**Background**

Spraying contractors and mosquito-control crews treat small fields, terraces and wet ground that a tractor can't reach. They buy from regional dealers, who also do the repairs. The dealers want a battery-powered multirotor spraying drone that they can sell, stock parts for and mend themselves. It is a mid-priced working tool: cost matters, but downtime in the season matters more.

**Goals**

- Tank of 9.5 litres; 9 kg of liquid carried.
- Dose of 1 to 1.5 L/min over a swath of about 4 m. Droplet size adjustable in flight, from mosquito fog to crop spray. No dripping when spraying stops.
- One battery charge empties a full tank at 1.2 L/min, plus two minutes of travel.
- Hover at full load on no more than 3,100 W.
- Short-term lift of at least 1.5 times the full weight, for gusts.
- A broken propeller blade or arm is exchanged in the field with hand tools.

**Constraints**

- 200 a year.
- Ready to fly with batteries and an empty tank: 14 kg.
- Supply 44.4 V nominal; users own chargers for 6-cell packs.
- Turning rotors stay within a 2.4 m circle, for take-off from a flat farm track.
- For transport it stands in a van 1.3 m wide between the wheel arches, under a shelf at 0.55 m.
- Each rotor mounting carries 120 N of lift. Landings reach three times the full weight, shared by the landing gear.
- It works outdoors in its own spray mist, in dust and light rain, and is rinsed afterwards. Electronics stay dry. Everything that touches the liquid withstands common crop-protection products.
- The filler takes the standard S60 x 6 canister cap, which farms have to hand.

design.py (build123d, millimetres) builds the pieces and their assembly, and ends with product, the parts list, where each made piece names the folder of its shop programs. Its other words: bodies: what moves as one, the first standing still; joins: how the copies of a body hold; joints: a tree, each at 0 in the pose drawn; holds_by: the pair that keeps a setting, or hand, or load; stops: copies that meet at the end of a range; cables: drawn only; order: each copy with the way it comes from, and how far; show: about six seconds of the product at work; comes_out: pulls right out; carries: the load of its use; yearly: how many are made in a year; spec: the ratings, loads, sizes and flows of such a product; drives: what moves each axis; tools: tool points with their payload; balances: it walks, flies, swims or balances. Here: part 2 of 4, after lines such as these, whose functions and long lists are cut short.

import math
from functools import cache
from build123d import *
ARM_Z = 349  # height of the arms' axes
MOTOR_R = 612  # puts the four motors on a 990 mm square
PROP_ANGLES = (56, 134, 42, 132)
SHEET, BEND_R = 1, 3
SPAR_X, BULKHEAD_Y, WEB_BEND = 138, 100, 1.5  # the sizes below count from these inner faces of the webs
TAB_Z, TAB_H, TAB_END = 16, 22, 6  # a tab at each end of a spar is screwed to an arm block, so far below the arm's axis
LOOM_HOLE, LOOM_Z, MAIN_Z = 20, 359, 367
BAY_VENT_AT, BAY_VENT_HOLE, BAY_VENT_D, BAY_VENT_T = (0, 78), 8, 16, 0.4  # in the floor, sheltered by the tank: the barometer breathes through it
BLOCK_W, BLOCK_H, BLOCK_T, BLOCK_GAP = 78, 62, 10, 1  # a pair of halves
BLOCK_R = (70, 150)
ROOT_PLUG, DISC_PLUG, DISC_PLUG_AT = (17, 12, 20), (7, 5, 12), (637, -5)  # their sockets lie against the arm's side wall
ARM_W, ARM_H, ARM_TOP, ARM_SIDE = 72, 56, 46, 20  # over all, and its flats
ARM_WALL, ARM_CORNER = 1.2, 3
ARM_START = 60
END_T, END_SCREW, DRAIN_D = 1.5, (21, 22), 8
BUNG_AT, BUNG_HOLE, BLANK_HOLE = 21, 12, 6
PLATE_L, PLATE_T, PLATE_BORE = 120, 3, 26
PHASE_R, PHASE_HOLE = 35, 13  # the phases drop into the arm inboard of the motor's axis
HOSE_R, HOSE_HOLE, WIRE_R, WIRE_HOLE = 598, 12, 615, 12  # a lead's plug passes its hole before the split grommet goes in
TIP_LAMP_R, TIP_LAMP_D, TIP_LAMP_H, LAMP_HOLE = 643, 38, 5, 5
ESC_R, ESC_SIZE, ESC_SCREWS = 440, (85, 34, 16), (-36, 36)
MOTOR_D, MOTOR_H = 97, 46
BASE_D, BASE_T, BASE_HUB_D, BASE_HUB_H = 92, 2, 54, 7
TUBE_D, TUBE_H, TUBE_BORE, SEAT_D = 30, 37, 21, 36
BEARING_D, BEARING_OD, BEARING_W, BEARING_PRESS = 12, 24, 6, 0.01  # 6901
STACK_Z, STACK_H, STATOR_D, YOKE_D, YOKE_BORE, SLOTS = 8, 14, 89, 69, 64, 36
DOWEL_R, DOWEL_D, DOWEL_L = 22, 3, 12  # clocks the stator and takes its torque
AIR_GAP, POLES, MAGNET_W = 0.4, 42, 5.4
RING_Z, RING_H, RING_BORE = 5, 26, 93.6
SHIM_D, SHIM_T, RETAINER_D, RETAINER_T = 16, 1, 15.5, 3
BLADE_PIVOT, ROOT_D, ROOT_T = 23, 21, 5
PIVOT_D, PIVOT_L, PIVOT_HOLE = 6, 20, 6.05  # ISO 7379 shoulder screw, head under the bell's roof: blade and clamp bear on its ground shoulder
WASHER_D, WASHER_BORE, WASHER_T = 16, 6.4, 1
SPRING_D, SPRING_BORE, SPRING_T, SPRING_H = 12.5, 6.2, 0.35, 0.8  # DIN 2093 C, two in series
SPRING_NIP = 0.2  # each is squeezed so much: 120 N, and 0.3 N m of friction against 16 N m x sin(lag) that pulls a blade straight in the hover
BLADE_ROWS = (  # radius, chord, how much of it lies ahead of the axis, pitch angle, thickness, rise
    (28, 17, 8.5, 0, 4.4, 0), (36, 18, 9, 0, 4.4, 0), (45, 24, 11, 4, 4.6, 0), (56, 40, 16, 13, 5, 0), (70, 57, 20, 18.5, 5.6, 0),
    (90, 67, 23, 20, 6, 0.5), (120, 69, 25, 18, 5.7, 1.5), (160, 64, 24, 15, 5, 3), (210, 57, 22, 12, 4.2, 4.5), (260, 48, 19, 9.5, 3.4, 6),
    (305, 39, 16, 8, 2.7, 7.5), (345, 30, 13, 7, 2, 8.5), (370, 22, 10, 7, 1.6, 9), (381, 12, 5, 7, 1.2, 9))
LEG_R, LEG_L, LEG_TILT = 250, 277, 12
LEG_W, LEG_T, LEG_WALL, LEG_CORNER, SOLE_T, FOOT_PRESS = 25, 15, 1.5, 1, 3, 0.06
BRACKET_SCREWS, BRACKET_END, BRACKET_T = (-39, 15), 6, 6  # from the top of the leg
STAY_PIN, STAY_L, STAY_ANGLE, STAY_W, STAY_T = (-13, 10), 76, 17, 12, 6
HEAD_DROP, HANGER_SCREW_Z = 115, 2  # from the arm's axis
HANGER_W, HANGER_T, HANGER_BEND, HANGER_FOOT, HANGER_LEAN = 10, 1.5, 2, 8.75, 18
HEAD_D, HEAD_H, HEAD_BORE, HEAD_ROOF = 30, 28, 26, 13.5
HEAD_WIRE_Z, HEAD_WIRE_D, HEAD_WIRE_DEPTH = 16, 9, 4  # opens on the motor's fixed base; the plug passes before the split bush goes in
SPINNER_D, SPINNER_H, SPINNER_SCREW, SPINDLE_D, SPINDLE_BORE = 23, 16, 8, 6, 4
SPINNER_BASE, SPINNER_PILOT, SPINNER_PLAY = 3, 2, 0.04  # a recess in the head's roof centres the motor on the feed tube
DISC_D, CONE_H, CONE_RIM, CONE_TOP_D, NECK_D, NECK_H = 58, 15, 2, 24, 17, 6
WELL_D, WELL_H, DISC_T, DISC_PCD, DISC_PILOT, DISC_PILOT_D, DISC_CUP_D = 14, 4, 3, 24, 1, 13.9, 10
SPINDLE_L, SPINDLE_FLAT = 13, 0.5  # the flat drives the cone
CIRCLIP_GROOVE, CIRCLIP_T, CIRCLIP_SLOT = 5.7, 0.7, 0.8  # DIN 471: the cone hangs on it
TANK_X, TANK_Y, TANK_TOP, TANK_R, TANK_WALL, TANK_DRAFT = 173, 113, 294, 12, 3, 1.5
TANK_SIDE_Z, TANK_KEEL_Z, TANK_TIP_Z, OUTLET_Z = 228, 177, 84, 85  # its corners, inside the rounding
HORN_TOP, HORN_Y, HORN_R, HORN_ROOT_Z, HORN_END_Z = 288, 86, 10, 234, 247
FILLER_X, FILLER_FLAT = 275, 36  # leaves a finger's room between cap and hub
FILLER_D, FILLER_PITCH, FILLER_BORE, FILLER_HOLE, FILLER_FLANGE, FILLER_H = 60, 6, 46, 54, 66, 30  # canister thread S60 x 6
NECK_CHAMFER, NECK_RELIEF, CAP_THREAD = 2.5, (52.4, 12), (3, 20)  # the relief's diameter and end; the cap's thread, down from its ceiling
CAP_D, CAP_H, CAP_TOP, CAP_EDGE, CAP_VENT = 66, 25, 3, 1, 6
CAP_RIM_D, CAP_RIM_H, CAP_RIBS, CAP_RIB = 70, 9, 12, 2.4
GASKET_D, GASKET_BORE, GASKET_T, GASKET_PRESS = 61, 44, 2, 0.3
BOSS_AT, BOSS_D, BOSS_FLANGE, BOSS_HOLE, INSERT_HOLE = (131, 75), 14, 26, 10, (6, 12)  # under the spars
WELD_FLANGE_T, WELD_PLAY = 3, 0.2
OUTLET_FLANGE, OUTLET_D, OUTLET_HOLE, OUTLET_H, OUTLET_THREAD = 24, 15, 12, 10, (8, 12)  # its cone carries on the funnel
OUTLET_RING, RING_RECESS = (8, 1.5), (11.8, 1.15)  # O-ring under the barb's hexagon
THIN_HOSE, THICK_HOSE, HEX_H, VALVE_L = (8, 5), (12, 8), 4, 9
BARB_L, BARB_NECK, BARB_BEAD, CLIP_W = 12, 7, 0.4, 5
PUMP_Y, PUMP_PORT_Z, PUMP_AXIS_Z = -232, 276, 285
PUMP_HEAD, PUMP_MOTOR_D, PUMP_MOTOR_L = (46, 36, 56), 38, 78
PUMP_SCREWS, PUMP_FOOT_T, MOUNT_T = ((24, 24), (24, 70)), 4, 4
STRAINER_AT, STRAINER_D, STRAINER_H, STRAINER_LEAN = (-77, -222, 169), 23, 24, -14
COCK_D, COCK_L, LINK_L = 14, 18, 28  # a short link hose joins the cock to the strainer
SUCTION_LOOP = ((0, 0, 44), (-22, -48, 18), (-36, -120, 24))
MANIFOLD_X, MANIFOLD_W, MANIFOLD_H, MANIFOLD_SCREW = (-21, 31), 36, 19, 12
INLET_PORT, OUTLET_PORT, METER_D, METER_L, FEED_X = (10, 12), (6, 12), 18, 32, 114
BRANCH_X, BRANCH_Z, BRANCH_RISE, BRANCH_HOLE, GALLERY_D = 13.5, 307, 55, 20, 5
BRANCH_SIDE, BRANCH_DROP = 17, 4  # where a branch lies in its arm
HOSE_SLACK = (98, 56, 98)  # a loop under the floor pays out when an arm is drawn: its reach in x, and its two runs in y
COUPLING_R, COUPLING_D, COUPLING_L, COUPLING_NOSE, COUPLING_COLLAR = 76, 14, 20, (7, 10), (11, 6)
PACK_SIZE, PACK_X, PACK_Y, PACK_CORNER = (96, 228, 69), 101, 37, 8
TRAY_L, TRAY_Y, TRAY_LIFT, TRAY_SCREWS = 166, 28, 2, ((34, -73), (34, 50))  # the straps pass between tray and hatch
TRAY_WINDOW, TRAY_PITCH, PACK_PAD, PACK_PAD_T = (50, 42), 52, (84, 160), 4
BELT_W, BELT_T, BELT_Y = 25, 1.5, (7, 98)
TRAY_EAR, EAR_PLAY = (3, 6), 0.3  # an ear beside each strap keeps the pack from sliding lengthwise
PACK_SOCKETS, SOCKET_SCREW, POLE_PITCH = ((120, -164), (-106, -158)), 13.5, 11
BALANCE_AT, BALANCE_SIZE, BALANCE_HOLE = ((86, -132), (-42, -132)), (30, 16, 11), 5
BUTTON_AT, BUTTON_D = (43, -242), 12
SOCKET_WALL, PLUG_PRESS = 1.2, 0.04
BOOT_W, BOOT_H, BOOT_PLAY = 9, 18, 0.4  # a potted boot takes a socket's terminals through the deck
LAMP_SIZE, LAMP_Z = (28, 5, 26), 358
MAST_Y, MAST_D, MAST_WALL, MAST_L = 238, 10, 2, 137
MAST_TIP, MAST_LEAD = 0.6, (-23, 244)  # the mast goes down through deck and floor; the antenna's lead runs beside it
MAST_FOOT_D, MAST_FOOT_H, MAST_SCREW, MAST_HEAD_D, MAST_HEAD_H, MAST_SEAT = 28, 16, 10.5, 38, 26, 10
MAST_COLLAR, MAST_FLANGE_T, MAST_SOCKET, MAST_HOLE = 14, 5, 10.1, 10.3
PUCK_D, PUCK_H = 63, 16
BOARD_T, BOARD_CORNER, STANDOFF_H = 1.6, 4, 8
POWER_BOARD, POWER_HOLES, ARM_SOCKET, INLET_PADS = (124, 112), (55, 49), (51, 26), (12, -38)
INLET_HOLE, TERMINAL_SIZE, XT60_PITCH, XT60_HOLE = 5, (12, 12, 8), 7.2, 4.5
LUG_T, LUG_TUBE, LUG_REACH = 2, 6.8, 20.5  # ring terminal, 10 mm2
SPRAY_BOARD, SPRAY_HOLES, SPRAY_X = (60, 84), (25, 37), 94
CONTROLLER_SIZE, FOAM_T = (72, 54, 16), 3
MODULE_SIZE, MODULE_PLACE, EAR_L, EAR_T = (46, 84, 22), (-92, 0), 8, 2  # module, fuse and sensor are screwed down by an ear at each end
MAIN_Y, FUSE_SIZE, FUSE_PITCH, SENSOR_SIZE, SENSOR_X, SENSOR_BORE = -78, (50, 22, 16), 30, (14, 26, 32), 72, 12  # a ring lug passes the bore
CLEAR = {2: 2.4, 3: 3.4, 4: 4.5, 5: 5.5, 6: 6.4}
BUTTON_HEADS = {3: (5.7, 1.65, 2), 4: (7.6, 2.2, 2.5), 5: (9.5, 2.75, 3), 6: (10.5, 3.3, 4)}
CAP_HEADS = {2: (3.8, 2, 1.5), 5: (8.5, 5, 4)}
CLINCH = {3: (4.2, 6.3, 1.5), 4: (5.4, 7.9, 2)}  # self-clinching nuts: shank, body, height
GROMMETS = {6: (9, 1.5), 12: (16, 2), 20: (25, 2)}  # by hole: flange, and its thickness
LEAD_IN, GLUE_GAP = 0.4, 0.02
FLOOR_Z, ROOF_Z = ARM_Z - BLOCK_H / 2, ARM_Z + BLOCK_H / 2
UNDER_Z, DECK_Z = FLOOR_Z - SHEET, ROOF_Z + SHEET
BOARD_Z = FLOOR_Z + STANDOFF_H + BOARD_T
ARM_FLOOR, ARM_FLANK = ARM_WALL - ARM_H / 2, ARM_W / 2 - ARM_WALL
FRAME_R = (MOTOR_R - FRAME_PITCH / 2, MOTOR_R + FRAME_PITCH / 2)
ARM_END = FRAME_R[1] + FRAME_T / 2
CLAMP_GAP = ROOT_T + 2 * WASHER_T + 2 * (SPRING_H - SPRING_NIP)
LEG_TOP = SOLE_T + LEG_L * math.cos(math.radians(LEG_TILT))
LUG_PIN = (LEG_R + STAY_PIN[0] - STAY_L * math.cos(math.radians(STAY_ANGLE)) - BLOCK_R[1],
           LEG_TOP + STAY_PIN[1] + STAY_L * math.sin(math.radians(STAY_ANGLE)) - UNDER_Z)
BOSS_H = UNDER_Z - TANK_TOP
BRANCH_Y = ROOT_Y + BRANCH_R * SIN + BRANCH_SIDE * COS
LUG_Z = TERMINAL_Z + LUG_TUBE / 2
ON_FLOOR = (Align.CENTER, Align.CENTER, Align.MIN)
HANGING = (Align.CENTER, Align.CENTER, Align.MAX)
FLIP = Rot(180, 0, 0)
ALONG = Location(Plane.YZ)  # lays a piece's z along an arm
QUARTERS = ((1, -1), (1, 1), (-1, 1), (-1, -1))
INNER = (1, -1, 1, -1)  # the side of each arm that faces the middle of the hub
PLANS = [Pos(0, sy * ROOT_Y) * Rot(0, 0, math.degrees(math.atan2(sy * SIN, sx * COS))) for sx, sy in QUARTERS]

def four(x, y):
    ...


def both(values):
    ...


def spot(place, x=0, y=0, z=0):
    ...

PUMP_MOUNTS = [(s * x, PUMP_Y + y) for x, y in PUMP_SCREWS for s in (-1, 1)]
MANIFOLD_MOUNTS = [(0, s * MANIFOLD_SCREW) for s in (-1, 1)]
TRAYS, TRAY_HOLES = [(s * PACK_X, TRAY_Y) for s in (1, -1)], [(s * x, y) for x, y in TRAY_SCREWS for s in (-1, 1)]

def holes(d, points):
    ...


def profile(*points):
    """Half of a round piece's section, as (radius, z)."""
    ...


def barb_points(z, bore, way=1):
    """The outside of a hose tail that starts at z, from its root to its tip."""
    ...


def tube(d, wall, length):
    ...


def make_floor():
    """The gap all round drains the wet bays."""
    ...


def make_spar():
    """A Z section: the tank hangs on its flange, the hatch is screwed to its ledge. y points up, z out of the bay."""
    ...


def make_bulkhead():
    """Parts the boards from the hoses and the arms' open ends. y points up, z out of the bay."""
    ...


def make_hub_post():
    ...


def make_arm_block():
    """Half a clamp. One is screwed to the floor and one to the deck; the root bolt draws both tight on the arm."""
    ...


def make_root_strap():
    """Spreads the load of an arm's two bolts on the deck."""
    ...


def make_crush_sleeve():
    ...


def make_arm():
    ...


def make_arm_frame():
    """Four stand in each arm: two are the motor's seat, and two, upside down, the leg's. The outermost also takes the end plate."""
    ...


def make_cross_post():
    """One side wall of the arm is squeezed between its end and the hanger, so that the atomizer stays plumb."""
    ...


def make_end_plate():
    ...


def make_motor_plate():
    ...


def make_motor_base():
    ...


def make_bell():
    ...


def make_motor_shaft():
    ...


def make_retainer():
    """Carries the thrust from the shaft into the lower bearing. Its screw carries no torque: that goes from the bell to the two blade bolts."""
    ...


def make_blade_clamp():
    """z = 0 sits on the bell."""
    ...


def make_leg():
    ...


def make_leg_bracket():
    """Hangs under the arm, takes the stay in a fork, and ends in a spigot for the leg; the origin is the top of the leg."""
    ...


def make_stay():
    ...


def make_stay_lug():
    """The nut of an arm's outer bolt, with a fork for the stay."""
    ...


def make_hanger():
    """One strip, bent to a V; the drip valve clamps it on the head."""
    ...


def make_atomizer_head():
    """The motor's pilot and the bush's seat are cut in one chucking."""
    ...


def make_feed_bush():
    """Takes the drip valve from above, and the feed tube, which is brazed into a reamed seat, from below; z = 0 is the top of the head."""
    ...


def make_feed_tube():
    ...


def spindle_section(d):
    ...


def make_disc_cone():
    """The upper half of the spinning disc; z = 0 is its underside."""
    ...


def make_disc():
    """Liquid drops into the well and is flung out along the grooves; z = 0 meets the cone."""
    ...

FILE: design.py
# ======== Tank and liquid circuit ========

@cache
def tank_body(wall=0):
    """The tank as a solid, or the room inside a wall. It narrows downward, so that it leaves its mould."""
    slope = math.tan(math.radians(TANK_DRAFT))
    top, horn_top = TANK_TOP - TANK_R, HORN_TOP - HORN_R
    x, y = TANK_X - TANK_R, TANK_Y - TANK_R
    side, keel = (top - TANK_SIDE_Z) * slope, (top - TANK_KEEL_Z) * slope
    with BuildPart() as belly:
        ConvexPolyhedron([*[(*p, top) for p in four(x, y)], *[(*p, TANK_SIDE_Z) for p in four(x - side, y - side)],
                          (0, keel - y, TANK_KEEL_Z), (0, y - keel, TANK_KEEL_Z), (0, 0, TANK_TIP_Z)])
        split(bisect_by=Plane.XY.offset(OUTLET_Z + TANK_R))
        offset(amount=TANK_R - wall, kind=Kind.ARC)
    root, nose = x - 2 * TANK_R, FILLER_FLAT * math.tan(math.pi / 8)
    with BuildPart() as horn:
        with BuildSketch(Plane.XY.offset(horn_top)):
            half = [(root, HORN_Y), (FILLER_X + nose, FILLER_FLAT), (FILLER_X + FILLER_FLAT, nose)]
            Polygon(*[(u, -v) for u, v in half], *half[::-1], align=None)
        extrude(amount=-TANK_Y, taper=TANK_DRAFT)
        split(bisect_by=Plane((root, 0, HORN_ROOT_Z), z_dir=(HORN_ROOT_Z - HORN_END_Z, 0, FILLER_X - root)))
        offset(amount=HORN_R - wall, kind=Kind.ARC)
    with BuildPart() as body:
        add(belly.part)
        add(horn.part)
    return body.part


def tank_holes():
    """Diameter, mouth and inward direction of the openings for the spin-welded fittings."""
    return ([(FILLER_HOLE, (FILLER_X, 0, HORN_TOP), (0, 0, -1)), (OUTLET_HOLE, (0, 0, OUTLET_Z), (0, 0, 1))]
            + [(BOSS_HOLE, (*p, TANK_TOP), (0, 0, -1)) for p in four(*BOSS_AT)])


def make_tank():
    with BuildPart() as tank:
        add(tank_body())
        add(tank_body(TANK_WALL), mode=Mode.SUBTRACT)
        for d, at, way in tank_holes():
            with Locations(Plane(at, z_dir=way)):
                Cylinder(d / 2, 3 * TANK_WALL, mode=Mode.SUBTRACT)
    return tank.part


def make_filler_neck():
    """Two and a half turns of thread, with a chamfer at the mouth and a relief above the flange."""
    r, pilot, root, relief = FILLER_D / 2, (FILLER_HOLE - WELD_PLAY) / 2, NECK_RELIEF[0] / 2, NECK_RELIEF[1]
    with BuildPart() as neck:
        revolve(profile(
            (FILLER_BORE / 2, -TANK_WALL), (pilot, -TANK_WALL), (pilot, 0), (FILLER_FLANGE / 2, 0), (FILLER_FLANGE / 2, WELD_FLANGE_T),
            (root, WELD_FLANGE_T), (root, relief), (r, relief), (r, FILLER_H - NECK_CHAMFER), (root, FILLER_H), (FILLER_BORE / 2, FILLER_H)), Axis.Z)
    return neck.part


def make_cap_gasket():
    """Springs into the recess behind the cap's thread."""
    return tube(GASKET_D, (GASKET_D - GASKET_BORE) / 2, GASKET_T)


BOSS_OUTSIDE = [(BOSS_D / 2, BOSS_H), (BOSS_D / 2 + 2, WELD_FLANGE_T + 2), (BOSS_FLANGE / 2, WELD_FLANGE_T), (BOSS_FLANGE / 2, 0)]


def make_tank_boss():
    """Hangs the tank under the floor; takes a brass insert."""
    pilot = (BOSS_HOLE - WELD_PLAY) / 2
    with BuildPart() as boss:
        revolve(profile((0, BOSS_H), *BOSS_OUTSIDE, (pilot, 0), (pilot, -TANK_WALL), (0, -TANK_WALL)), Axis.Z)
        with Locations((0, 0, BOSS_H)):
            Hole(INSERT_HOLE[0] / 2, INSERT_HOLE[1])
    return boss.part


OUTLET_OUTSIDE = [(OUTLET_D / 2, OUTLET_H), (OUTLET_FLANGE / 2, WELD_FLANGE_T), (OUTLET_FLANGE / 2, 0)]


def make_tank_outlet():
    """Welded on a land 6 wide, and tapped through for a hose fitting; +z is outside."""
    pilot, bore, recess, floor = (OUTLET_HOLE - WELD_PLAY) / 2, OUTLET_THREAD[0] / 2, RING_RECESS[0] / 2, OUTLET_H - RING_RECESS[1]
    with BuildPart() as outlet:
        revolve(profile(*OUTLET_OUTSIDE, (pilot, 0), (pilot, -TANK_WALL), (bore, -TANK_WALL), (bore, floor), (recess, floor), (recess, OUTLET_H)), Axis.Z)
    return outlet.part


def make_manifold():
    """One M10 x 1 inlet, four M6 outlets; the galleries lie on z = 0."""
    start, end = MANIFOLD_X
    top = UNDER_Z - BRANCH_Z
    with BuildPart() as manifold:
        with BuildSketch(Plane.XY.offset(top)):
            with Locations(((start + end) / 2, 0)):
                RectangleRounded(end - start, MANIFOLD_W, 2)
        extrude(amount=-MANIFOLD_H)
        with Locations(Pos(end, 0) * Rot(0, 90, 0)):
            CounterBoreHole(GALLERY_D / 2, INLET_PORT[0] / 2, INLET_PORT[1], end + BRANCH_X)
        with Locations(*[Pos(x, y) * Rot(-math.copysign(90, y), 0, 0) for x, y in four(BRANCH_X, MANIFOLD_W / 2)]):
            CounterBoreHole(GALLERY_D / 2, OUTLET_PORT[0] / 2, OUTLET_PORT[1], MANIFOLD_W / 2)
        with Locations(*MANIFOLD_MOUNTS):
            Hole(CLEAR[3] / 2)
    return manifold.part


# ======== On the deck, and the boards ========

def pack_seat(size, thickness):
    with BuildPart() as seat:
        with BuildSketch():
            RectangleRounded(*size, 6)
            with GridLocations(1, TRAY_PITCH, 1, 3):
                RectangleRounded(*TRAY_WINDOW, 6, mode=Mode.SUBTRACT)
        extrude(amount=thickness)
    return seat.part


def make_pack_tray():
    inward = (BELT_W + TRAY_EAR[1]) / 2 + EAR_PLAY
    with BuildPart() as tray:
        add(pack_seat((PACK_SIZE[0], TRAY_L), SHEET))
        with BuildSketch():
            with Locations(*[(x, y - TRAY_Y) for x in both([PACK_SIZE[0] / 2]) for y in (BELT_Y[0] + inward, BELT_Y[1] - inward)]):
                RectangleRounded(2 * TRAY_EAR[0], TRAY_EAR[1], 1)
        extrude(amount=SHEET)
        with Locations(*TRAY_HOLES):
            Hole(CLEAR[3] / 2)
    return tray.part


def make_pack_pad():
    """Covers the heads of the tray's screws, which sink into it."""
    return pack_seat(PACK_PAD, PACK_PAD_T)


MAST_FOOT_OUTSIDE = [(MAST_COLLAR / 2, MAST_FOOT_H), (MAST_COLLAR / 2, MAST_FLANGE_T), (MAST_FOOT_D / 2, MAST_FLANGE_T), (MAST_FOOT_D / 2, 0)]
MAST_HEAD_OUTSIDE = [(MAST_COLLAR / 2, 0), (MAST_COLLAR / 2, 4), (MAST_HEAD_D / 2, MAST_HEAD_H - 2), (MAST_HEAD_D / 2, MAST_HEAD_H)]


def make_mast_foot():
    with BuildPart() as foot:
        revolve(profile((0, MAST_FOOT_H), *MAST_FOOT_OUTSIDE, (0, 0)), Axis.Z)
        Hole(MAST_SOCKET / 2)
        with Locations((-MAST_SCREW, 0), (MAST_SCREW, 0)):
            Hole(3 / 2)
    return foot.part


def make_mast():
    return tube(MAST_D, MAST_WALL, MAST_L)


def make_mast_head():
    with BuildPart() as head:
        revolve(profile((0, 0), *MAST_HEAD_OUTSIDE, (0, MAST_HEAD_H)), Axis.Z)
        with Locations(FLIP):
            Hole(MAST_SOCKET / 2, MAST_SEAT)
    return head.part


def bare_board(size, screws):
    with BuildPart() as board:
        with BuildSketch():
            RectangleRounded(*size, BOARD_CORNER)
            add(holes(3.2, four(*screws)), mode=Mode.SUBTRACT)
        extrude(amount=BOARD_T)
    return board.part


def make_power_board():
    with BuildPart() as board:
        add(bare_board(POWER_BOARD, POWER_HOLES))
        with Locations(*[(s * INLET_PADS[0], INLET_PADS[1]) for s in (-1, 1)]):
            Hole(INLET_HOLE / 2)
        with Locations(*[(x, y + s * XT60_PITCH / 2) for x, y in four(*ARM_SOCKET) for s in (-1, 1)]):
            Hole(XT60_HOLE / 2)
    return board.part


def make_spray_board():
    return bare_board(SPRAY_BOARD, SPRAY_HOLES)


def make_controller_pad():
    with BuildPart() as pad:
        with BuildSketch():
            RectangleRounded(CONTROLLER_SIZE[0] - 6, CONTROLLER_SIZE[1] - 6, 4)
        extrude(amount=FOAM_T)
    return pad.part


# ======== Standard parts ========

def hex_socket(key, top):
    with BuildSketch(Plane.XY.offset(top)) as socket:
        RegularPolygon(key / 2, 6, major_radius=False)
    return socket.sketch


@cache
def button_screw(d, length):
    """ISO 7380."""
    head, high, key = BUTTON_HEADS[d]
    with BuildPart() as screw:
        revolve(profile((0, -length), (0.39 * d, -length), (d / 2, 0.12 * d - length), (d / 2, 0), (head / 2, 0), (head / 2, 0.15 * high),
                        (0.45 * head, 0.4 * high), (0.22 * head, high), (0, high)), Axis.Z)
        extrude(hex_socket(key, high), amount=-0.6 * high, mode=Mode.SUBTRACT)
    return screw.part


@cache
def cap_screw(d, length):
    """ISO 4762."""
    head, high, key = CAP_HEADS[d]
    with BuildPart() as screw:
        revolve(profile((0, -length), (0.39 * d, -length), (d / 2, 0.12 * d - length), (d / 2, 0), (head / 2, 0), (head / 2, 0.9 * high),
                        (0.45 * head, high), (0, high)), Axis.Z)
        extrude(hex_socket(key, high), amount=-0.55 * high, mode=Mode.SUBTRACT)
    return screw.part


def nut(d, flats, high, collar=0):
    with BuildPart() as piece:
        extrude(hex_socket(flats, 0), amount=high)
        if collar:
            Cylinder(0.45 * flats, collar, align=ON_FLOOR)
        Hole(d / 2)
    return piece.part


def make_disc_screw():
    with BuildPart() as screw:
        revolve(profile((0, -9.5), (0.2, -9.5), (1.1, -7.7), (1.1, 0), (2.1, 0), (2.1, 1.1), (1.4, 1.8), (0, 1.8)), Axis.Z)
    return screw.part


def make_blade_bolt():
    """ISO 7379: the shoulder stands on z = 0, and the thread points down."""
    r, relief, top = PIVOT_D / 2, PIVOT_L - 2, PIVOT_L + 4.5
    with BuildPart() as screw:
        revolve(profile((0, -9.5), (2, -9.5), (2.5, -9), (2.5, -2.4), (1.93, -2.4), (1.93, 0), (r - 0.2, 0), (r, 0.2), (r, relief), (r - 0.18, relief),
                        (r - 0.18, PIVOT_L), (5, PIVOT_L), (5, top - 0.4), (4.6, top), (0, top)), Axis.Z)
        extrude(hex_socket(3, top), amount=-2.4, mode=Mode.SUBTRACT)
    return screw.part


def make_blade_spring():
    """Unloaded; its outer edge stands on z = 0."""
    with BuildPart() as spring:
        revolve(profile((SPRING_D / 2, 0), (SPRING_D / 2, SPRING_T), (SPRING_BORE / 2, SPRING_H), (SPRING_BORE / 2, SPRING_H - SPRING_T)), Axis.Z)
    return spring.part


def make_disc_circlip():
    inner = CIRCLIP_GROOVE / 2
    with BuildPart() as ring:
        with BuildSketch():
            with Locations((0, 0.25)):
                Circle(inner + 1.05)
            Rectangle(6.3, inner + 2.7, align=(Align.CENTER, Align.MAX))  # the lugs
            Circle(inner + 2.7, mode=Mode.INTERSECT)
            Circle(inner, mode=Mode.SUBTRACT)
            Rectangle(1.5, 4 * inner, align=(Align.CENTER, Align.MAX), mode=Mode.SUBTRACT)
            add(holes(1.2, [(x, -3.9) for x in both([1.95])]), mode=Mode.SUBTRACT)
        extrude(amount=CIRCLIP_T)
    return ring.part


def make_stator_dowel():
    with BuildPart() as pin:
        Cylinder(DOWEL_D / 2, DOWEL_L, align=ON_FLOOR)
        chamfer(pin.edges().filter_by(GeomType.CIRCLE), 0.3)
    return pin.part


def make_rivet():
    """As set, through two sheets below z = 0."""
    half = [(0, 1.8), (1.5, 1.4), (2.4, 0.6), (2.6, 0), (1.5, 0)]
    with BuildPart() as rivet:
        revolve(profile(*half, *[(r, -2 * SHEET - z) for r, z in half[::-1]]), Axis.Z)
    return rivet.part


def make_outlet_ring():
    with BuildPart() as ring:
        Torus(sum(OUTLET_RING) / 2, OUTLET_RING[1] / 2)
    return ring.part


def make_ring_lug():
    """The palm lies on z = 0, and the lead leaves along +x."""
    barrel = Plane.YZ.offset(LUG_REACH) * Pos(0, LUG_TUBE / 2)
    with BuildPart() as lug:
        with BuildSketch():
            Circle(5.5)
            Trapezoid(11, LUG_REACH - 6, 80, rotation=-90, align=(Align.CENTER, Align.MIN))
            Circle(CLEAR[6] / 2, mode=Mode.SUBTRACT)
        extrude(amount=LUG_T)
        with Locations(barrel):
            Cylinder(LUG_TUBE / 2 - 0.05, 12, align=HANGING)
            Hole(2.4, 9)
    return lug.part


def make_cap():
    """z = 0 is its ceiling; the hole takes the vent valve."""
    r, mouth, recess, (near, far) = FILLER_D / 2, CAP_TOP - CAP_H, (GASKET_D - GASKET_PRESS) / 2, CAP_THREAD
    with BuildPart() as cap:
        revolve(profile(
            (CAP_VENT / 2, 0), (recess, 0), (recess, -near), (r, -near), (r, -far), (CAP_D / 2 - 2, mouth), (CAP_RIM_D / 2, mouth),
            (CAP_RIM_D / 2, mouth + CAP_RIM_H - 2), (CAP_D / 2, mouth + CAP_RIM_H), (CAP_D / 2, CAP_TOP - CAP_EDGE), (CAP_D / 2 - CAP_EDGE, CAP_TOP),
            (CAP_VENT / 2, CAP_TOP)), Axis.Z)
        with Locations((0, 0, CAP_TOP - CAP_EDGE)):
            with PolarLocations(CAP_D / 2, CAP_RIBS):
                Box(CAP_RIB, CAP_RIB, CAP_H - CAP_RIM_H + 1, align=HANGING)
    return cap.part


def clinch_nut(d):
    shank, body, high = CLINCH[d]
    with BuildPart() as piece:
        revolve(profile((d / 2, -0.9), (shank / 2, -0.9), (shank / 2, 0), (body / 2, 0), (body / 2, high), (d / 2, high)), Axis.Z)
    return piece.part


def make_tank_insert():
    with BuildPart() as insert:
        revolve(profile((2.5, -8), (3, -8), (3, 0), (2.5, 0)), Axis.Z)
    return insert.part


def make_standoff():
    with BuildPart() as standoff:
        Cylinder(3.25, STANDOFF_H, align=ON_FLOOR)
        chamfer(standoff.edges().filter_by(GeomType.CIRCLE), 0.44)
        extrude(Rot(0, 0, 30) * hex_socket(5.5, 0), amount=STANDOFF_H, mode=Mode.INTERSECT)
        Hole(3 / 2)
    return standoff.part


def grommet(hole, bore, panel, skin=0):
    """The panel lies below z = 0; a skin over the bore makes a bung."""
    flange, lip = GROMMETS[hole]
    with BuildPart() as piece:
        with Locations((0, 0, lip / 2), (0, 0, -panel - lip / 2)):
            Cylinder(flange / 2, lip)
        fillet(piece.edges().filter_by(GeomType.CIRCLE), 0.4 * lip)
        Cylinder(hole / 2, panel, align=HANGING)
        with Locations((0, 0, lip - skin)):
            Cylinder(bore / 2, 2 * lip + panel, align=HANGING, mode=Mode.SUBTRACT)
    return piece.part


def make_vent_valve():
    """A rubber duckbill; the cap's top lies below z = 0."""
    r = CAP_VENT / 2
    with BuildPart() as valve:
        revolve(profile((1.5, 1), (r + 1.5, 1), (r + 1.5, 0), (r, 0), (r, -CAP_TOP), (r + 0.7, -CAP_TOP), (r - 0.5, -CAP_TOP - 2),
                        (1.2, -CAP_TOP - 7), (0.5, -CAP_TOP - 7), (1.5, -CAP_TOP - 2)), Axis.Z)
    return valve.part


def make_bay_vent():
    """Water-repellent mesh on a ring of adhesive."""
    with BuildPart() as vent:
        Cylinder(BAY_VENT_D / 2, BAY_VENT_T, align=ON_FLOOR)
    return vent.part


def barb_fitting(thread, length, flats, hose, body=HEX_H):
    with BuildPart() as fitting:
        extrude(hex_socket(flats, 0), amount=body)
        Cylinder(thread / 2, length, align=HANGING)
        revolve(profile((0, body), *barb_points(body, hose[1]), (0, body + BARB_L)), Axis.Z)
        Hole(0.33 * hose[1])
    return fitting.part


def hose_clip(hose):
    """A spring-band clip, which its tabs open again; z = 0 is the root of the tail under it."""
    with BuildPart() as clip:
        with BuildSketch(Plane.XY.offset(BARB_NECK - CLIP_W - 0.5)):
            Circle(hose[0] / 2 + 0.4)
            with Locations((hose[0] / 2, 0)):
                RectangleRounded(4, 3, 0.8)
            Circle(hose[0] / 2 - 0.1, mode=Mode.SUBTRACT)
        extrude(amount=CLIP_W)
    return clip.part


def make_coupling():
    """The half that shuts the hub's hose; its mouth lies on z = 0, and its thumb latch on +y."""
    (nose, deep), bore = COUPLING_NOSE, 0.33 * THIN_HOSE[1]
    with BuildPart() as body:
        revolve(profile((nose / 2, 0), (COUPLING_D / 2, 0), (COUPLING_D / 2, 4 - COUPLING_L), (COUPLING_D / 2 - 2, -COUPLING_L),
                        *barb_points(-COUPLING_L, THIN_HOSE[1], -1), (bore, -COUPLING_L - BARB_L), (bore, -deep), (nose / 2, -deep)), Axis.Z)
        with Locations((0, COUPLING_D / 2, -1)):
            Box(7, 4, 7, align=HANGING)
    return body.part


def make_coupling_plug():
    (nose, deep), (collar, high), bore = COUPLING_NOSE, COUPLING_COLLAR, 0.33 * THIN_HOSE[1]
    with BuildPart() as piece:
        revolve(profile((bore, -deep), (nose / 2 - LEAD_IN, -deep), (nose / 2, LEAD_IN - deep), (nose / 2, 0), (collar / 2, 0), (collar / 2, high),
                        *barb_points(high, THIN_HOSE[1]), (bore, high + BARB_L)), Axis.Z)
    return piece.part


# ======== Bought units ========

def make_stator():
    """36 wound teeth on a thin yoke (170 g of iron, 100 g of copper), held by a six-spoked aluminium hub (20 g)."""
    tooth = (STATOR_D - YOKE_D) / 2
    with BuildPart() as stator:
        with BuildSketch(Plane.XY.offset(STACK_Z)):
            Circle(STATOR_D / 2)
            Circle(STATOR_D / 2 - 1, mode=Mode.SUBTRACT)
            with PolarLocations(STATOR_D / 2, SLOTS, start_angle=180 / SLOTS):
                Rectangle(4, 1.6, mode=Mode.SUBTRACT)
            with PolarLocations((STATOR_D - tooth) / 2 - 0.6, SLOTS):
                Rectangle(tooth, 2.6)
            Circle(YOKE_D / 2)
            Circle(YOKE_BORE / 2, mode=Mode.SUBTRACT)
            with PolarLocations(YOKE_D / 4 - 0.5, 6):
                Rectangle(YOKE_D / 2 - 1, 2.5)
            Circle(SEAT_D / 2)
            Circle(TUBE_D / 2, mode=Mode.SUBTRACT)
            add(holes(2 * DOWEL_D, [(DOWEL_R, 0)]))
            add(holes(DOWEL_D + 0.1, [(DOWEL_R, 0)]), mode=Mode.SUBTRACT)
        extrude(amount=STACK_H)
        with Locations((0, 0, STACK_Z + STACK_H / 2)):
            with PolarLocations((STATOR_D - tooth) / 2 - 0.5, SLOTS):  # the coils
                Box(tooth - 2, 5.4, STACK_H + 5)
    return stator.part


def make_magnet_ring():
    """A steel ring (104 g) lined with 42 magnets (46 g)."""
    inside = STATOR_D / 2 + AIR_GAP
    with BuildPart() as ring:
        revolve(profile((RING_BORE / 2, RING_Z), (MOTOR_D / 2, RING_Z), (MOTOR_D / 2, RING_Z + RING_H), (RING_BORE / 2, RING_Z + RING_H)), Axis.Z)
        with Locations((0, 0, STACK_Z)):
            with PolarLocations(inside, POLES):
                Box(RING_BORE / 2 - inside + 0.2, MAGNET_W, STACK_H, align=(Align.MIN, Align.CENTER, Align.MIN))
    return ring.part


def aerofoil(hand, radius, chord, ahead, pitch, thickness, rise):
    """A blade's section; its nose points to +y or -y by its hand, and the root's middle lies at z = 0."""
    def skin(u, side):
        half = 5 * thickness * (0.297 * math.sqrt(u) - 0.126 * u - 0.352 * u ** 2 + 0.284 * u ** 3 - 0.103 * u ** 4) + 0.25 * u
        return hand * (ahead - u * chord), side * half + min(pitch, 10) * 0.012 * chord * u * (1 - u)
    steps = (1, 0.8, 0.55, 0.3, 0.12, 0.03)
    with BuildSketch(Plane(Pos(radius - BLADE_PIVOT, 0, rise) * Rot(hand * pitch, 0, 0) * ALONG)) as section:
        with BuildLine():
            curve = Spline(*[skin(u, 1) for u in steps], skin(0, 0), *[skin(u, -1) for u in steps[::-1]])
            Line(curve @ 1, curve @ 0)
        make_face()
    return section.sketch


def propeller_blade(hand):
    """Its bolt stands on the origin."""
    with BuildPart() as blade:
        loft([aerofoil(hand, *row) for row in BLADE_ROWS])
        Cylinder(ROOT_D / 2, ROOT_T)
        Hole(PIVOT_HOLE / 2)
    return blade.part


def make_blade_ccw():
    return propeller_blade(1)


def make_blade_cw():
    return propeller_blade(-1)


def make_speed_controller():
    length, width, high = ESC_SIZE
    with BuildPart() as esc:
        Box(*ESC_SIZE, align=ON_FLOOR)
        chamfer(esc.edges().filter_by(Axis.Z), 2)
        with Locations((0, 0, high)):
            with GridLocations(1, 4, 1, 7):
                Box(length - 24, 2, 4, align=HANGING, mode=Mode.SUBTRACT)
        extrude(holes(3, [(x, 0) for x in ESC_SCREWS]), amount=6, mode=Mode.SUBTRACT)
    return esc.part


def make_tip_lamp():
    with BuildPart() as lamp:
        Cylinder(TIP_LAMP_D / 2, TIP_LAMP_H, align=HANGING)
        fillet(lamp.edges().sort_by(Axis.Z)[0], TIP_LAMP_H - 2)
        Cylinder(LAMP_HOLE / 2 - 0.1, 2, align=ON_FLOOR)  # its lead comes out of this spigot
    return lamp.part


def make_foot():
    level = Pos(0, 0, -LEG_L) * Rot(0, LEG_TILT, 0)
    with BuildPart() as foot:
        with BuildSketch(Plane.XY.offset(LEG_T - LEG_L)):
            RectangleRounded(LEG_T, LEG_W, LEG_CORNER)
        extrude(amount=-2 * LEG_T)
        split(bisect_by=Plane(level), keep=Keep.BOTTOM)
        split(bisect_by=Plane(level * Pos(0, 0, -SOLE_T)))
        with Locations((0, 0, -LEG_L - SOLE_T / 2)):
            Box(LEG_T - 2 * LEG_WALL + FOOT_PRESS, LEG_W - 2 * LEG_WALL + FOOT_PRESS, LEG_T, align=ON_FLOOR)
    return foot.part


def make_disc_motor():
    """Base, bearing tube and stator; it hangs below z = 0."""
    bore, rim = SPINDLE_D / 2 + 0.03, (SPINNER_D - SPINNER_PLAY) / 2
    with BuildPart() as case:
        revolve(profile((bore, 0), (rim, 0), (rim, -SPINNER_BASE), (5, -SPINNER_BASE), (5, -4.5), (9, -4.5), (9, -12), (5, -12),
                        (5, 2.1 - SPINNER_H), (bore, 2.1 - SPINNER_H)), Axis.Z)
        extrude(holes(2, [(-SPINNER_SCREW, 0), (SPINNER_SCREW, 0)]), amount=-SPINNER_BASE, mode=Mode.SUBTRACT)
    return case.part


def make_disc_rotor():
    """Bell and hollow shaft, with a flat and a circlip's groove."""
    r, bore, groove = SPINDLE_D / 2, SPINDLE_BORE / 2, WELL_H - CONE_H - SPINNER_H
    with BuildPart() as rotor:
        revolve(profile((bore, -0.5), (r, -0.5), (r, 2 - SPINNER_H), (9.3, 2 - SPINNER_H), (9.3, -3.5), (SPINNER_D / 2, -3.5),
                        (SPINNER_D / 2, -SPINNER_H), (bore, -SPINNER_H)), Axis.Z)
        extrude(Pos(0, 0, -SPINNER_H) * spindle_section(SPINDLE_D - 0.02), amount=-SPINDLE_L)
        revolve(profile((CIRCLIP_GROOVE / 2, groove), (r, groove), (r, groove - CIRCLIP_SLOT), (CIRCLIP_GROOVE / 2, groove - CIRCLIP_SLOT)), Axis.Z, mode=Mode.SUBTRACT)
        Hole(bore)
    return rotor.part


PUMP_AXIS = Plane((0, 0, PUMP_AXIS_Z - PUMP_PORT_Z), z_dir=(0, 1, 0))


def make_pump():
    """The origin lies between its two ports; the motor points to +y."""
    width, depth, high = PUMP_HEAD
    foot = UNDER_Z - MOUNT_T - PUMP_PORT_Z
    with BuildPart() as pump:
        with Locations((0, 0, 2)):
            Box(*PUMP_HEAD)
        fillet(pump.edges().filter_by(Axis.Y), 4)
        with Locations(Pos(0, -depth / 2, 2) * Rot(90, 0, 0)):  # valve cover and its screws
            Box(width - 22, high - 16, 3, align=ON_FLOOR)
            with GridLocations(width - 10, high - 10, 2, 2):
                Cylinder(3, 2, align=ON_FLOOR)
        with BuildSketch(PUMP_AXIS.offset(depth / 2)):
            Circle(PUMP_MOTOR_D / 2)
        extrude(amount=PUMP_MOTOR_L)
        with Locations((0, (PUMP_SCREWS[0][1] + PUMP_SCREWS[1][1]) / 2, foot)):
            Box(width + 12, PUMP_MOTOR_L - 22, PUMP_FOOT_T, align=HANGING)
            Box(14, PUMP_MOTOR_L - 22, 12, align=HANGING)
        with Locations(*[(x, y - PUMP_Y, foot) for x, y in PUMP_MOUNTS]):  # rubber feet on steel bushes
            Cylinder(5, MOUNT_T, align=ON_FLOOR)
            Cylinder(CLEAR[4] / 2, MOUNT_T + PUMP_FOOT_T, mode=Mode.SUBTRACT)
        for side in (-1, 1):
            revolve(Rot(0, 90 * side, 0) * profile((0, width / 2), *barb_points(width / 2, THICK_HOSE[1]), (0, width / 2 + BARB_L)), Axis.X)
        Cylinder(5.5 / 2, 2 * width, rotation=(0, 90, 0), mode=Mode.SUBTRACT)
        for d, start, end in ((20, 5, 17), (4.06, 17, 96), (30, 34, 88)):  # crank room, bearings, armature room
            with BuildSketch(PUMP_AXIS.offset(start)):
                Circle(d / 2)
            extrude(amount=end - start, mode=Mode.SUBTRACT)
    return pump.part


def make_pump_rotor():
    with BuildPart() as rotor:
        for d, start, end, throw in ((4, 6, 93.9, 0), (12, 8, 16.9, 1.5), (27, 40, 74, 0), (10, 74, 86, 0)):  # shaft, eccentric, armature, commutator
            with BuildSketch(PUMP_AXIS.offset(start)):
                with Locations((throw, 0)):
                    Circle(d / 2)
            extrude(amount=end - start)
    return rotor.part


def make_strainer():
    r, z = STRAINER_D / 2, STRAINER_H / 2
    with BuildPart() as strainer:
        revolve(profile((1.7, -z - BARB_L), *barb_points(-z, THIN_HOSE[1], -1)[::-1], (r - 5, -z), (r, 6 - z), (r, z - 6), (r - 4, z),
                        *barb_points(z, THICK_HOSE[1]), (2.7, z + BARB_L), (2.7, z - 4), (r - 3, z - 7), (r - 3, 7 - z), (1.7, 4 - z)), Axis.Z)
        with PolarLocations(r, 8):
            Box(1.6, 2, STRAINER_H - 14)
    return strainer.part


def make_cock():
    """Drawn open, with its lever along the hose."""
    r, z, bore = COCK_D / 2, COCK_L / 2, 0.33 * THIN_HOSE[1]
    with BuildPart() as cock:
        revolve(profile((bore, -z - BARB_L), *barb_points(-z, THIN_HOSE[1], -1)[::-1], (r, -z), (r, z),
                        *barb_points(z, THIN_HOSE[1]), (bore, z + BARB_L)), Axis.Z)
        with Locations((0, -r, 0)):
            Box(6, 8, 6)
        with Locations((0, -r - 5, -5)):
            Box(5, 3, 20)
    return cock.part


def make_flow_meter():
    """Screws into the manifold; its turbine is left undrawn"""
    with BuildPart() as meter:
        add(barb_fitting(INLET_PORT[0], 10, 14, THICK_HOSE, METER_L))
        with Locations((0, 0, METER_L / 2)):
            Cylinder(METER_D / 2, METER_L - 2 * HEX_H)
        Hole(0.33 * THICK_HOSE[1])
    return meter.part

def keyed(width, depth):
    """A power connector's outline: two cut corners let it in one way only, and mark the minus pole."""
    with BuildSketch() as outline:
        Rectangle(width, depth)
        chamfer(outline.vertices().group_by(Axis.X)[-1], depth / 4)
    return outline.sketch


def plug(width, depth, length, plane=Plane.XY, fits=None):
    """Its nose lies below the plane, and fits a socket of its own size unless another is given."""
    with BuildPart() as piece:
        extrude(plane * keyed(width, depth), amount=length)
        extrude(plane * keyed(*(size - 2 * SOCKET_WALL + PLUG_PRESS for size in fits or (width, depth))), amount=-6)
        with Locations(*[plane * Pos(0, s * depth / 2, length * k / 5) for s in (-1, 1) for k in (2, 3, 4)]):  # grip
            Box(width / 2, 0.8, 1.2, mode=Mode.SUBTRACT)
    return piece.part


def socket(width, depth, length, plane=Plane.XY):
    """Its mouth lies on the plane."""
    with BuildPart() as piece:
        extrude(plane * keyed(width, depth), amount=-length)
        extrude(plane * keyed(width - 2 * SOCKET_WALL, depth - 2 * SOCKET_WALL), amount=-6, mode=Mode.SUBTRACT)
    return piece.part


XT90, XT60, KEY_SIZE = (22, 11, 20), (16, 8.4, 10), (20, 11, 20)
PACK_MOUTH = Plane((0, XT90[2] / 2, XT90[1] / 2), x_dir=(1, 0, 0), z_dir=(0, 1, 0))
KEY_MOUTH, ARM_MOUTH = Plane.XY.offset(KEY_SIZE[2]), Plane.XY.offset(XT60[2])


def deck_socket(size, mouth, ears):
    """Screwed to the deck by its ears; its boot goes down through the deck."""
    with BuildPart() as piece:
        add(socket(*size, mouth))
        with BuildSketch():
            SlotCenterToCenter(2 * ears, 8)
            add(holes(3, [(-ears, 0), (ears, 0)]), mode=Mode.SUBTRACT)
        extrude(amount=4)
        with BuildSketch():
            SlotCenterToCenter(POLE_PITCH, BOOT_W)
        extrude(amount=-BOOT_H)
    return piece.part


def make_arm_socket():
    with BuildPart() as piece:
        add(socket(*XT60, ARM_MOUTH))
        extrude(holes(XT60_HOLE - 0.3, [(-XT60_PITCH / 2, 0), (XT60_PITCH / 2, 0)]), amount=-3)
    return piece.part


def make_board_terminal():
    with BuildPart() as terminal:
        Box(*TERMINAL_SIZE, align=ON_FLOOR)
        Cylinder(INLET_HOLE / 2 - 0.1, 3, align=HANGING)
        with Locations((0, 0, TERMINAL_SIZE[2])):
            Hole(6 / 2, TERMINAL_SIZE[2] - 1)
    return terminal.part


def make_safety_button():
    """The deck lies below z = 0; the button is drawn in one with its barrel"""
    r = BUTTON_D / 2
    with BuildPart() as button:
        revolve(profile((0, 2.5), (r - 2, 2.5), (r - 2, 1.5), (r, 1.5), (r + 1, 0.7), (r + 1, 0), (r, 0), (r, -16), (0, -16)), Axis.Z)
    return button.part


def make_pack():
    width, length, high = PACK_SIZE
    with BuildPart() as pack:
        Box(*PACK_SIZE, align=ON_FLOOR)
        fillet(pack.edges(), PACK_CORNER)
        for side in (-1, 1):  # the sleeve leaves both ends open
            with BuildSketch(Plane((0, side * length / 2, high / 2 - 3), x_dir=(1, 0, 0), z_dir=(0, side, 0))):
                RectangleRounded(width - 22, high - 28, 10)
            extrude(amount=-1, mode=Mode.SUBTRACT)
    return pack.part


def make_pack_strap():
    """Round the pack and its tray; z = 0 is the tray's underside."""
    high = SHEET + PACK_PAD_T + PACK_SIZE[2]
    with BuildPart() as strap:
        with BuildSketch(Plane.XZ) as loop:
            Rectangle(PACK_SIZE[0], high, align=(Align.CENTER, Align.MIN))
            fillet(loop.vertices().group_by(Axis.Y)[-1], PACK_CORNER)
            fillet(loop.vertices().group_by(Axis.Y)[0], 0.7)
            inside = loop.sketch_local
            offset(amount=BELT_T)
            add(inside, mode=Mode.SUBTRACT)
        extrude(amount=BELT_W / 2, both=True)
    return strap.part


def cased(size, ports=(), port=(10, 6), ears=False):
    """A unit in a case, with keyed sockets sunk in its lid."""
    with BuildPart() as unit:
        with BuildSketch():
            RectangleRounded(*size[:2], 3)
        extrude(amount=size[2])
        chamfer(unit.faces().sort_by(Axis.Z)[-1].edges(), 1)
        for x, y in ports:
            extrude(Pos(x, y, size[2]) * keyed(*port), amount=-0.8, mode=Mode.SUBTRACT)
        if ears:
            with BuildSketch():
                SlotCenterToCenter(size[1] + EAR_L, EAR_L, rotation=90)
                add(holes(CLEAR[3], [(0, y) for y in both([(size[1] + EAR_L) / 2])]), mode=Mode.SUBTRACT)
            extrude(amount=EAR_T)
    return unit.part


def make_balance_socket():
    """Its hood closes round the pack's balance plug; its own lead goes down through the deck in a spigot."""
    with BuildPart() as piece:
        add(cased(BALANCE_SIZE, [(0, 0)], (18, 5)))
        Cylinder(BALANCE_HOLE / 2 - 0.1, 2, align=HANGING)
    return piece.part


def make_current_sensor():
    """The return lead passes through it."""
    with BuildPart() as sensor:
        add(cased(SENSOR_SIZE, [(0, 0)], ears=True))
        with Locations(Pos(0, 0, LUG_Z - FLOOR_Z) * Rot(0, 90, 0)):
            Hole(SENSOR_BORE / 2)
    return sensor.part


def make_status_lamp():
    with BuildPart() as lamp:
        Box(*LAMP_SIZE, align=(Align.CENTER, Align.MAX, Align.CENTER))
        fillet(lamp.edges().filter_by(Axis.Y), 2)
        chamfer(lamp.faces().sort_by(Axis.Y)[0].edges(), 1)
        Cylinder(LAMP_HOLE / 2 - 0.1, 2, rotation=(-90, 0, 0), align=ON_FLOOR)
    return lamp.part


def make_antenna():
    with BuildPart() as puck:
        with BuildSketch(Plane.XZ):
            with BuildLine():
                rim = Polyline((0, PUCK_H), (0, 0), (PUCK_D / 2 - 3, 0), (PUCK_D / 2, 3), (PUCK_D / 2, 6))
                TangentArc(rim @ 0, rim @ 1, tangent=(1, 0))
            make_face()
        revolve(axis=Axis.Z)
    return puck.part


def make_aerial():
    with BuildPart() as aerial:
        revolve(profile((0, 6), (3, 6), (3, 0), (5, 0), (5, -10), (4, -14), (3.5, -40), (2, -42), (0, -42)), Axis.Z)
    return aerial.part


# ======== Hoses ========

def bends(points, radius, lead=0):
    """For each corner of a route: its radius, and how far before and after the corner the bend runs. The ends stay straight for lead."""
    points = [Vector(p) for p in points]
    tangents = [math.tan(math.radians((b - a).get_angle(c - b)) / 2) for a, b, c in zip(points, points[1:], points[2:])]
    shares = [0, *tangents, 0]
    room = [((b - a).length - 0.5 - lead * (k in (0, len(points) - 2))) / (shares[k] + shares[k + 1]) for k, (a, b) in enumerate(zip(points, points[1:]))]
    radii = [min(radius, before, after) for before, after in zip(room, room[1:])]
    return [(r, r * t) for r, t in zip(radii, tangents)]


def hose(size, radius, points):
    with BuildPart() as piece:
        with BuildLine() as route:
            FilletPolyline(*points, radius=[r for r, _ in bends(points, radius, BARB_L)])
        with BuildSketch(Plane(points[0], z_dir=Vector(points[1]) - Vector(points[0]))):
            Circle(size[0] / 2)
            Circle(size[1] / 2, mode=Mode.SUBTRACT)
        sweep(path=route.wire())
    return piece.part


ARMS = [Pos(0, 0, ARM_Z) * plan for plan in PLANS]
HEADS = [arm * Pos(MOTOR_R, 0, -HEAD_DROP) for arm in ARMS]
PUMP = Pos(0, PUMP_Y, PUMP_PORT_Z)
STRAINER = Pos(*STRAINER_AT) * Rot(0, STRAINER_LEAN, 0)
COCK = STRAINER * Pos(0, 0, -STRAINER_H / 2 - LINK_L - COCK_L / 2)
OUTLET = Pos(0, 0, OUTLET_Z) * FLIP
METER = Pos(MANIFOLD_X[1], 0, BRANCH_Z) * Rot(0, 90, 0)
BRANCH_BARBS = [Pos(x, y, BRANCH_Z) * Rot(-math.copysign(90, y), 0, 0) * Rot(0, 0, 180 * (x < 0)) for x, y in four(BRANCH_X, MANIFOLD_W / 2)]
COUPLINGS = [arm * Pos(COUPLING_R, -side * BRANCH_SIDE, -BRANCH_DROP) * ALONG for arm, side in zip(ARMS, INNER)]
DRIP_VALVES = [head * Pos(0, 0, HANGER_T) for head in HEADS]
TANK_BARB = OUTLET * Pos(0, 0, OUTLET_H)
SUCTION_TAILS = [TANK_BARB * Pos(0, 0, HEX_H), COCK * FLIP * Pos(0, 0, COCK_L / 2)]
LINK_TAILS = [COCK * Pos(0, 0, COCK_L / 2), STRAINER * FLIP * Pos(0, 0, STRAINER_H / 2)]
ROOT_TAILS = [(barb * Pos(0, 0, HEX_H), coupling * FLIP * Pos(0, 0, COUPLING_L) * Rot(0, 0, -90)) for barb, coupling in zip(BRANCH_BARBS, COUPLINGS)]
BRANCH_TAILS = [(coupling * Pos(0, 0, COUPLING_COLLAR[1]) * Rot(0, 0, 90), valve * Pos(0, 0, VALVE_L)) for coupling, valve in zip(COUPLINGS, DRIP_VALVES)]
THICK_TAILS = [STRAINER * Pos(0, 0, STRAINER_H / 2), *[PUMP * Rot(0, turn, 0) * Pos(0, 0, PUMP_HEAD[0] / 2) * Rot(0, 0, 90) for turn in (-90, 90)],
               METER * Pos(0, 0, METER_L) * Rot(0, 0, 90)]


def make_suction_hose():
    return hose(THIN_HOSE, 120, [spot(SUCTION_TAILS[0]), *SUCTION_LOOP, spot(SUCTION_TAILS[1], z=36), spot(SUCTION_TAILS[1])])


def make_riser_hose():
    return hose(THICK_HOSE, 42, [spot(THICK_TAILS[0]), spot(THICK_TAILS[0], z=30), spot(THICK_TAILS[1], z=64), spot(THICK_TAILS[1])])


def make_feed_hose():
    over_tank = [(FEED_X, y, BRANCH_Z) for y in (-TANK_Y - 30, 0)]
    return hose(THICK_HOSE, 36, [spot(THICK_TAILS[2]), spot(THICK_TAILS[2], z=100), *over_tank, spot(THICK_TAILS[3])])


def root_hose(k):
    """From the manifold through its loop of slack, and up through the floor to the coupling in arm k."""
    (start, end), (reach, near, far), side = map(spot, ROOT_TAILS[k]), HOSE_SLACK, QUARTERS[k][1]
    foot = BRANCH_Y - (end.Z - BRANCH_Z) / math.tan(math.radians(BRANCH_RISE))
    loop = [(BRANCH_X, near), (reach, near), (reach, far), (BRANCH_X, far), (BRANCH_X, foot)]
    return hose(THIN_HOSE, 20, [start, *[(x, side * y, BRANCH_Z) for x, y in loop], (BRANCH_X, side * BRANCH_Y, end.Z), end])


def make_root_hose_a():
    return root_hose(0)


def make_root_hose_b():
    return root_hose(1)


def branch_hose(k):
    """From the coupling along arm k, and down to its drip valve."""
    start, end = map(spot, BRANCH_TAILS[k])
    tip = [(HOSE_R - 32, -INNER[k] * BRANCH_SIDE, -BRANCH_DROP), (HOSE_R, 0, -BRANCH_DROP), (HOSE_R, 0, -44), (MOTOR_R, 0, -86)]
    return hose(THIN_HOSE, 18, [start, *[spot(ARMS[k], *p) for p in tip], end])


def make_branch_hose_a():
    return branch_hose(0)


def make_branch_hose_b():
    return branch_hose(1)


# ======== Where everything stands ========

def on_deck(points, lift=0):
    return [Pos(x, y, DECK_Z + lift) for x, y in points]


def under_deck(points, drop=0):
    return [Pos(x, y, ROOF_Z - drop) * FLIP for x, y in points]


def on_floor(points, lift=0):
    return [Pos(x, y, FLOOR_Z + lift) for x, y in points]


def under_floor(points):
    return [Pos(x, y, UNDER_Z) * FLIP for x, y in points]


MOTORS = [arm * Pos(MOTOR_R, 0, ARM_H / 2 + PLATE_T) for arm in ARMS]
ROTORS = [Pos(spot(motor)) * Rot(0, 0, angle) for motor, angle in zip(MOTORS, PROP_ANGLES)]
PIVOTS = [Rot(0, 0, turn) * Pos(BLADE_PIVOT, 0, MOTOR_H) for turn in (0, 180)]
WASHER_Z, BLADE_Z = (0, WASHER_T + ROOT_T), WASHER_T + ROOT_T / 2
SPRINGS = [Pos(0, 0, CLAMP_GAP - SPRING_H + SPRING_NIP) * half * Pos(0, 0, -SPRING_H) for half in (Location(), FLIP)]
BEARING_Z = (STACK_Z, TUBE_H - BEARING_W)
FRAMES = [Pos(LEG_R + x, 0) * FLIP for x in BRACKET_SCREWS] + [Pos(r, 0) for r in FRAME_R]
TIPS = [arm * Pos(ARM_END, 0) * ALONG for arm in ARMS]
ROOT_SOCKETS = [arm * Pos(ARM_START, side * (ARM_FLANK - ROOT_PLUG[1] / 2)) * Rot(0, -90, 0) for arm, side in zip(ARMS, INNER)]
DISC_SOCKETS = [arm * Pos(DISC_PLUG_AT[0], side * (ARM_FLANK - DISC_PLUG[1] / 2), DISC_PLUG_AT[1]) * Rot(0, 90, 0) for arm, side in zip(ARMS, INNER)]
SPARS = [Rot(0, 0, turn) * Pos(SPAR_X, 0, ARM_Z) * ALONG for turn in (0, 180)]
TAB_SCREWS = [arm * Pos(BLOCK_R[1], side * (BLOCK_W / 2 + SHEET), -TAB_Z) * Rot(-90 * side, 0, 0) for arm, side in zip(ARMS, INNER)]
BULKHEADS = [Rot(0, 0, turn) * Pos(0, -BULKHEAD_Y, ARM_Z) * Rot(90, 0, 0) for turn in (0, 180)]
TERMINALS = [Pos(x, INLET_PADS[1], BOARD_Z) * Rot(0, 0, -90) for x in both(INLET_PADS[:1])]  # plus, minus
SPINNERS = [head * Pos(0, 0, -HEAD_ROOF) for head in HEADS]
DISCS = [spinner * Pos(0, 0, -SPINNER_H - CONE_H) for spinner in SPINNERS]
BRACKETS = [plan * Pos(LEG_R, 0, LEG_TOP) * Rot(90, 0, 0) for plan in PLANS]
LEGS = [plan * Pos(LEG_R, 0, LEG_TOP) * Rot(0, -LEG_TILT, 0) for plan in PLANS]
KNEES = [bracket * Pos(*STAY_PIN) for bracket in BRACKETS]
LUGS = [plan * Pos(BLOCK_R[1], 0, UNDER_Z) for plan in PLANS]
LUG_PINS = [lug * Pos(LUG_PIN[0], 0, LUG_PIN[1]) * Rot(90, 0, 0) for lug in LUGS]
NECK = Pos(FILLER_X, 0, HORN_TOP)
CAP = NECK * Pos(0, 0, FILLER_H + 0.85 * GASKET_T)  # the gasket is squeezed 15%
ARM_SOCKETS = [Pos(x, y, BOARD_Z) * Rot(0, 0, 90) for x, y in four(*ARM_SOCKET)]
CONTROLLER = Pos(0, 0, BOARD_Z + FOAM_T)
MAST_FOOT = Pos(0, MAST_Y, DECK_Z)
MAST = Pos(0, MAST_Y, UNDER_Z - MAST_TIP)
MAST_HEAD = MAST * Pos(0, 0, MAST_L - MAST_SEAT)
TRAY_Z = DECK_Z + SHEET + TRAY_LIFT
CONTROLLER_PORTS = dict(zip(("arm 1", "arm 2", "arm 3", "arm 4"), four(27, 20)), lamp=(-7, -20), current=(7, -20), battery=(7, 20), antenna=(-7, 20),
                        spray=(27, -6), supply=(27, 6), standby=(-27, -6), radio=(-27, 6), button=(7, -6), cells=(-7, -6))
MODULE_PORTS = {"in": (0, 30), "12 V": (0, -30), "5 V": (12, -6)}
SUPPLY_PORTS = {"in": (12, 0), "5 V": (-12, 0)}
RECEIVER_PORTS = {"out": (14, 0), "aerial": (-14, 0)}
MONITOR_PORTS = {"right": (13.5, -7), "left": (-13.5, -7), "out": (0, -7)}
POWER_PORTS = {"spray": (-36, 44), "sense": (12, 44), "avionics": (40, 44)}
SPRAY_PORTS = {"in": (-4, -34), "pump": (13, -17), "signal": (-20, 4), "flow": (-21.25, 19), **{f"disc {k + 1}": (5, -2 + 10.5 * k) for k in range(4)}}

if __name__ == "__main__":
    hub_post, spar, bulkhead, rivet = make_hub_post(), make_spar(), make_bulkhead(), make_rivet()
    arm_block, root_strap, crush_sleeve = make_arm_block(), make_root_strap(), make_crush_sleeve()
    arm, arm_frame, cross_post, end_plate, motor_plate = make_arm(), make_arm_frame(), make_cross_post(), make_end_plate(), make_motor_plate()
    motor_base, bell, motor_shaft, retainer, blade_clamp = make_motor_base(), make_bell(), make_motor_shaft(), make_retainer(), make_blade_clamp()
    stator, magnet_ring, blade_cw, blade_ccw = make_stator(), make_magnet_ring(), make_blade_cw(), make_blade_ccw()
    inner_ring, outer_ring = tube(SHIM_D, 2, BEARING_W), tube(BEARING_OD, 3.7, BEARING_W)
    shim, blade_washer = tube(SHIM_D, 1.95, SHIM_T), tube(WASHER_D, (WASHER_D - WASHER_BORE) / 2, WASHER_T)
    stator_dowel, blade_bolt, blade_spring = make_stator_dowel(), make_blade_bolt(), make_blade_spring()
    speed_controller, tip_lamp = make_speed_controller(), make_tip_lamp()
    leg, foot, leg_bracket, stay, stay_lug = make_leg(), make_foot(), make_leg_bracket(), make_stay(), make_stay_lug()
    hanger, atomizer_head, feed_tube, disc_cone, disc = make_hanger(), make_atomizer_head(), make_feed_tube(), make_disc_cone(), make_disc()
    disc_motor, disc_rotor, disc_screw, disc_circlip, feed_bush = make_disc_motor(), make_disc_rotor(), make_disc_screw(), make_disc_circlip(), make_feed_bush()
    tank_boss, tank_insert, small_clinch, pump_nut = make_tank_boss(), make_tank_insert(), clinch_nut(3), clinch_nut(4)
    root_a, root_b, branch_a, branch_b = make_root_hose_a(), make_root_hose_b(), make_branch_hose_a(), make_branch_hose_b()
    coupling, coupling_plug = make_coupling(), make_coupling_plug()
    branch_barb, drip_valve = barb_fitting(6, 10, 10, THIN_HOSE), barb_fitting(6, 7, 10, THIN_HOSE, VALVE_L)
    thin_clip, thick_clip = hose_clip(THIN_HOSE), hose_clip(THICK_HOSE)
    hose_grommet, wire_grommet, lead_grommet = grommet(HOSE_HOLE, 8, ARM_WALL), grommet(WIRE_HOLE, 4, ARM_WALL), grommet(WIRE_HOLE, 6.2, SHEET)
    branch_grommet, loom_grommet = grommet(BRANCH_HOLE, 15, SHEET), grommet(LOOM_HOLE, 14, SHEET)
    bung, blanking_plug = grommet(BUNG_HOLE, 8, END_T, 0.8), grommet(BLANK_HOLE, 4, END_T, 0.8)
    phase_sleeve, head_sleeve = tube(PHASE_HOLE + 0.2, 1, BASE_T + PLATE_T + ARM_WALL + 2), tube(HEAD_WIRE_D + 0.2, 2.6, 3)
    pack, pack_pad, pack_strap, balance_socket = make_pack(), make_pack_pad(), make_pack_strap(), make_balance_socket()
    pack_tray, tray_standoff = make_pack_tray(), tube(CLINCH[3][0], 0.6, SHEET + TRAY_LIFT)
    pack_socket, pack_plug = deck_socket(XT90, PACK_MOUTH, SOCKET_SCREW), plug(*XT90, PACK_MOUTH)
    arm_socket, arm_plug, standoff, board_terminal, ring_lug = make_arm_socket(), plug(*XT60, ARM_MOUTH), make_standoff(), make_board_terminal(), make_ring_lug()
    root_socket, root_plug, disc_socket, disc_plug = socket(*ROOT_PLUG), plug(*ROOT_PLUG), socket(*DISC_PLUG), plug(*DISC_PLUG)
    lock_nut_4, lock_nut_5 = nut(4, 7, 3.2, 5), nut(5, 8, 4.7, 6.2)

    assembly = Compound(children=[
        Pos(0, 0, UNDER_Z) * make_floor(),  # Floor-1
